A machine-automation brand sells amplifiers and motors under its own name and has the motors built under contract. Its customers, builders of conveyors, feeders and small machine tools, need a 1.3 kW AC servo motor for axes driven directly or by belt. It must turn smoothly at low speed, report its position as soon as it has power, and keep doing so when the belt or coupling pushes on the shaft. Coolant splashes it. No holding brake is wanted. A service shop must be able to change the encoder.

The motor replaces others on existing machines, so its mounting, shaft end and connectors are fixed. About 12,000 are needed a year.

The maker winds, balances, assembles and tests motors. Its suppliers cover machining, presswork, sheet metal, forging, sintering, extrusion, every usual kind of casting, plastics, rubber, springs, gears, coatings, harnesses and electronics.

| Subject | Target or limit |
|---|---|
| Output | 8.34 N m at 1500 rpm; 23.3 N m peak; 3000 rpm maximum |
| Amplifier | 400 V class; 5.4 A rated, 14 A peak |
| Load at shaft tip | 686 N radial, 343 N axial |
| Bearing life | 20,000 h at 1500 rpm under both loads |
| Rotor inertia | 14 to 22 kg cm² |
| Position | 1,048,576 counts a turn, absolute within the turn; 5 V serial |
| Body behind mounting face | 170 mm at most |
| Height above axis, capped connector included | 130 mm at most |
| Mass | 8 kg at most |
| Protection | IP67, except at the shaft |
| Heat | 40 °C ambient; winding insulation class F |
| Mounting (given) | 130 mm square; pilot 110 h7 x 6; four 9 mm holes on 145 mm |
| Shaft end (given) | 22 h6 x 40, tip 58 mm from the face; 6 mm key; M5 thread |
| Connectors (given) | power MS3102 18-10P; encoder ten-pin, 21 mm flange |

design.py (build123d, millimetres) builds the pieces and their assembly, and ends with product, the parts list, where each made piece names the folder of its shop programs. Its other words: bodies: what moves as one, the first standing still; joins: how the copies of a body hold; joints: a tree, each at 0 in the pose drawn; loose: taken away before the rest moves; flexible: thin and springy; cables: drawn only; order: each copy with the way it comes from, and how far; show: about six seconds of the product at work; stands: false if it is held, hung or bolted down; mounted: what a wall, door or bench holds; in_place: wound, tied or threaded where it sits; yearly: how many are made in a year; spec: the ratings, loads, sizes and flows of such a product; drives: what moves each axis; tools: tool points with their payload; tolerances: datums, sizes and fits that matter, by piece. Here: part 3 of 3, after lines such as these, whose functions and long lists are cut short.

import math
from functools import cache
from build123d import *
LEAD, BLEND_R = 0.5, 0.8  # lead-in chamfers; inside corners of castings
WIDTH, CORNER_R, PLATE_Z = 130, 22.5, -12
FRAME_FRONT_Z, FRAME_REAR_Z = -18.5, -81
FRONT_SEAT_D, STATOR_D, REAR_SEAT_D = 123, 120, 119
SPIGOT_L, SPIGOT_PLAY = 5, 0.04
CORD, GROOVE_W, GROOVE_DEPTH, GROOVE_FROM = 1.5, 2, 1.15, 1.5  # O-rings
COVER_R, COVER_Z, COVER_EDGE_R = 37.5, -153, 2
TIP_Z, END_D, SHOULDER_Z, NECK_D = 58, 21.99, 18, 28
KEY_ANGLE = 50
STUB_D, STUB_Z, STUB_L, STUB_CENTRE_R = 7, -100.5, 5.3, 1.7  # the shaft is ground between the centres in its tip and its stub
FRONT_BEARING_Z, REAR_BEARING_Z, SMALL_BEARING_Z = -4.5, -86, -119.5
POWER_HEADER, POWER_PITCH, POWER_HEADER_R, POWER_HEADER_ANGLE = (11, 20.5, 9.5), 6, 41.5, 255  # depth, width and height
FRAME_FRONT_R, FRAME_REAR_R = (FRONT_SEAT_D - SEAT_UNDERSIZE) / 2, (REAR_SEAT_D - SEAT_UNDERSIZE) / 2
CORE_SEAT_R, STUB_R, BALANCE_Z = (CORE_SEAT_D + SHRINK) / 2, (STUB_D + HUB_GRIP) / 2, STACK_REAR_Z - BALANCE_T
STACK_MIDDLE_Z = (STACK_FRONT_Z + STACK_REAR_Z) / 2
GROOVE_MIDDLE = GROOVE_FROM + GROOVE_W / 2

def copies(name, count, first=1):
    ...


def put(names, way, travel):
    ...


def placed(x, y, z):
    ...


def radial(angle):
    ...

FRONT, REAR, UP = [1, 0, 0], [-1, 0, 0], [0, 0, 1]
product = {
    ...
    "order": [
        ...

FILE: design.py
        {"group": "rear end", "steps": [
            {"put": ["Rear bracket-1"]},
            put("Power gasket-1", UP, 10),
            put("@power connector", UP, 25),
            put(copies("Plain washer", 4), UP, 25),
            put(copies("Receptacle washer", 4), UP, 25),
            put(copies("Receptacle screw", 4), UP, 35),
            put("Earth terminal-1", FRONT, 35),
            put("Earth washer-1", FRONT, 35),
            put("Earth screw-1", FRONT, 40),
            put("Lead clip-1", FRONT, 35),
            put("Clip screw-1", FRONT, 40),
            put("Wave spring-1", FRONT, 35),
            put("Bracket O-ring-1", FRONT, 10),
            put("Cover O-ring-1", REAR, 10)]},
        {"group": "encoder circuit", "steps": [
            {"put": ["Encoder board-1"]},
            put("Encoder sensor-1", FRONT, 10),
            put("Encoder header-1", REAR, 10)]},
        {"group": "lamp", "steps": [
            {"put": ["Encoder LED-1"]},
            put(copies("Lead sleeve", 2), FRONT, 10)]},
        {"group": "encoder", "steps": [
            {"put": ["Encoder base-1"]},
            put(["Encoder bearing inner ring-1", "Encoder bearing outer ring-1"], REAR, 20),
            put(["Bearing spacer-1", "Encoder wave spring-1"], REAR, 20),
            put(["Encoder bearing inner ring-2", "Encoder bearing outer ring-2"], REAR, 20),
            put("Wire sleeve-1", FRONT, 10),
            put("@lamp", REAR, 20),
            put("Encoder spindle-1", REAR, 25),
            put("Coupling hub-2", FRONT, 15),  # it clamps the inner rings on the spacer, and the glue cures while the spring holds the outer rings apart
            put("Code disc-1", REAR, 10),  # nudged under a camera until its tracks run true within 0.002, then the glue is cured by UV
            put("@encoder circuit", REAR, 10),
            put(copies("Board washer", 3), REAR, 10),
            put(copies("Board screw", 3), REAR, 15)]},
        {"group": "cover", "steps": [
            {"put": ["Encoder cover-1"]},
            put("Encoder gasket-1", UP, 10),
            put("Encoder receptacle-1", UP, 20),
            put(copies("Turret washer", 4), UP, 10),
            put(copies("Turret screw", 4), UP, 15)]},
        {"put": ["Frame-1"]},
        put("@wound stator", FRONT, 80),  # wetted with epoxy, into the heated frame
        put(copies("Stator dowel", 2), FRONT, 30),
        put("@front end", FRONT, 110),
        put(copies("Frame washer", 4), FRONT, 15),
        put(copies("Frame screw", 4), FRONT, 35),
        {"put": ["Power plug-1"], "path": [[6 * v for v in radial(POWER_HEADER_ANGLE - 90)], [-20, 0, 0]]},  # while the bracket is held 40 off
        put("@rear end", REAR, 45),
        put(copies("Frame washer", 4, 5), REAR, 30),
        put(copies("Frame screw", 4, 5), REAR, 50),
        put("Coupling disc-1", REAR, 25),
        put("@encoder", REAR, 20),
        put(copies("Encoder washer", 3), REAR, 25),
        put(copies("Encoder screw", 3), REAR, 35),
        {"put": ["Encoder plug-1"], "path": [[0, 6, 0], [-15, 0, 0]]},
        # Direct current from U to V and W locks the rotor, and the angle that the encoder reads there is stored in its memory as the zero for commutation.
        # The coupling may go back half a turn round, which is two whole electrical turns
        put("@cover", REAR, 40),
        put(copies("Cover washer", 4), REAR, 35),
        put(copies("Cover screw", 4), REAR, 45),
        put("Key-1", radial(KEY_ANGLE), 10),
        put("Rating plate-1", UP, 10),
        put("Side label-1", [0, -1, 0], 10),
        put("Connector cap-1", UP, 30),
    ],
    "show": [
        {"move": {"cap": 40}, "seconds": 0.8},
        {"move": {"shaft": 90}, "seconds": 0.7},
        {"move": {"shaft": 180}, "seconds": 0.7},
        {"move": {"shaft": 1080}, "seconds": 2.2},
        {"move": {"shaft": 0}, "seconds": 2},
    ],

    "tolerances": {
        # Its press fit alone keeps the hub, and so the zero for commutation, on the spindle
        "Encoder spindle": {"features": [{"at": [STUB_R, 0, SMALL_BEARING_Z + STUB_L / 2], "size": "h6"}]},
        # The bores of the frame and the two spigots centre the rotor, and keep the shaft square to the mounting face
        "Frame": {"features": [{"at": [r, 0, z], "size": "JS7"} for r, z in
                               ((FRAME_FRONT_R, FRAME_FRONT_Z - GROOVE_MIDDLE), (STATOR_D / 2, STACK_MIDDLE_Z), (FRAME_REAR_R, FRAME_REAR_Z + GROOVE_MIDDLE))]},
        **{name: {"features": [{"at": [(d - SPIGOT_PLAY) / 2, 0, root_z + way * land], "size": "js7"} for land in (GROOVE_FROM / 2, SPIGOT_L - 2 * LEAD)]}
           for name, d, root_z, way in (("Front flange", FRONT_SEAT_D, FRAME_FRONT_Z, -1), ("Rear bracket", REAR_SEAT_D, FRAME_REAR_Z, 1))},
    },
    "stands": False,
    "mounted": ["Front flange-1"],
    "spec": {
        "size": [TIP_Z - COVER_Z, WIDTH, None],
        "grams": 7100,
        "volts": 400,  # from the amplifier, not from the mains
        "watts": 1300,
        "ip": 67,  # with both plugs on, and not at the shaft
        "mates": [["Front flange-1", "PCD 145"]],
        "loads": [{"on": "Shaft-1", "newtons": 686, "way": [0, 0, -1], "at": placed(0, 0, TIP_Z)},
                  {"on": "Shaft-1", "newtons": 343, "way": REAR, "at": placed(0, 0, TIP_Z)},
                  {"joint": "shaft", "newton_metres": 23.3}],
    },
}
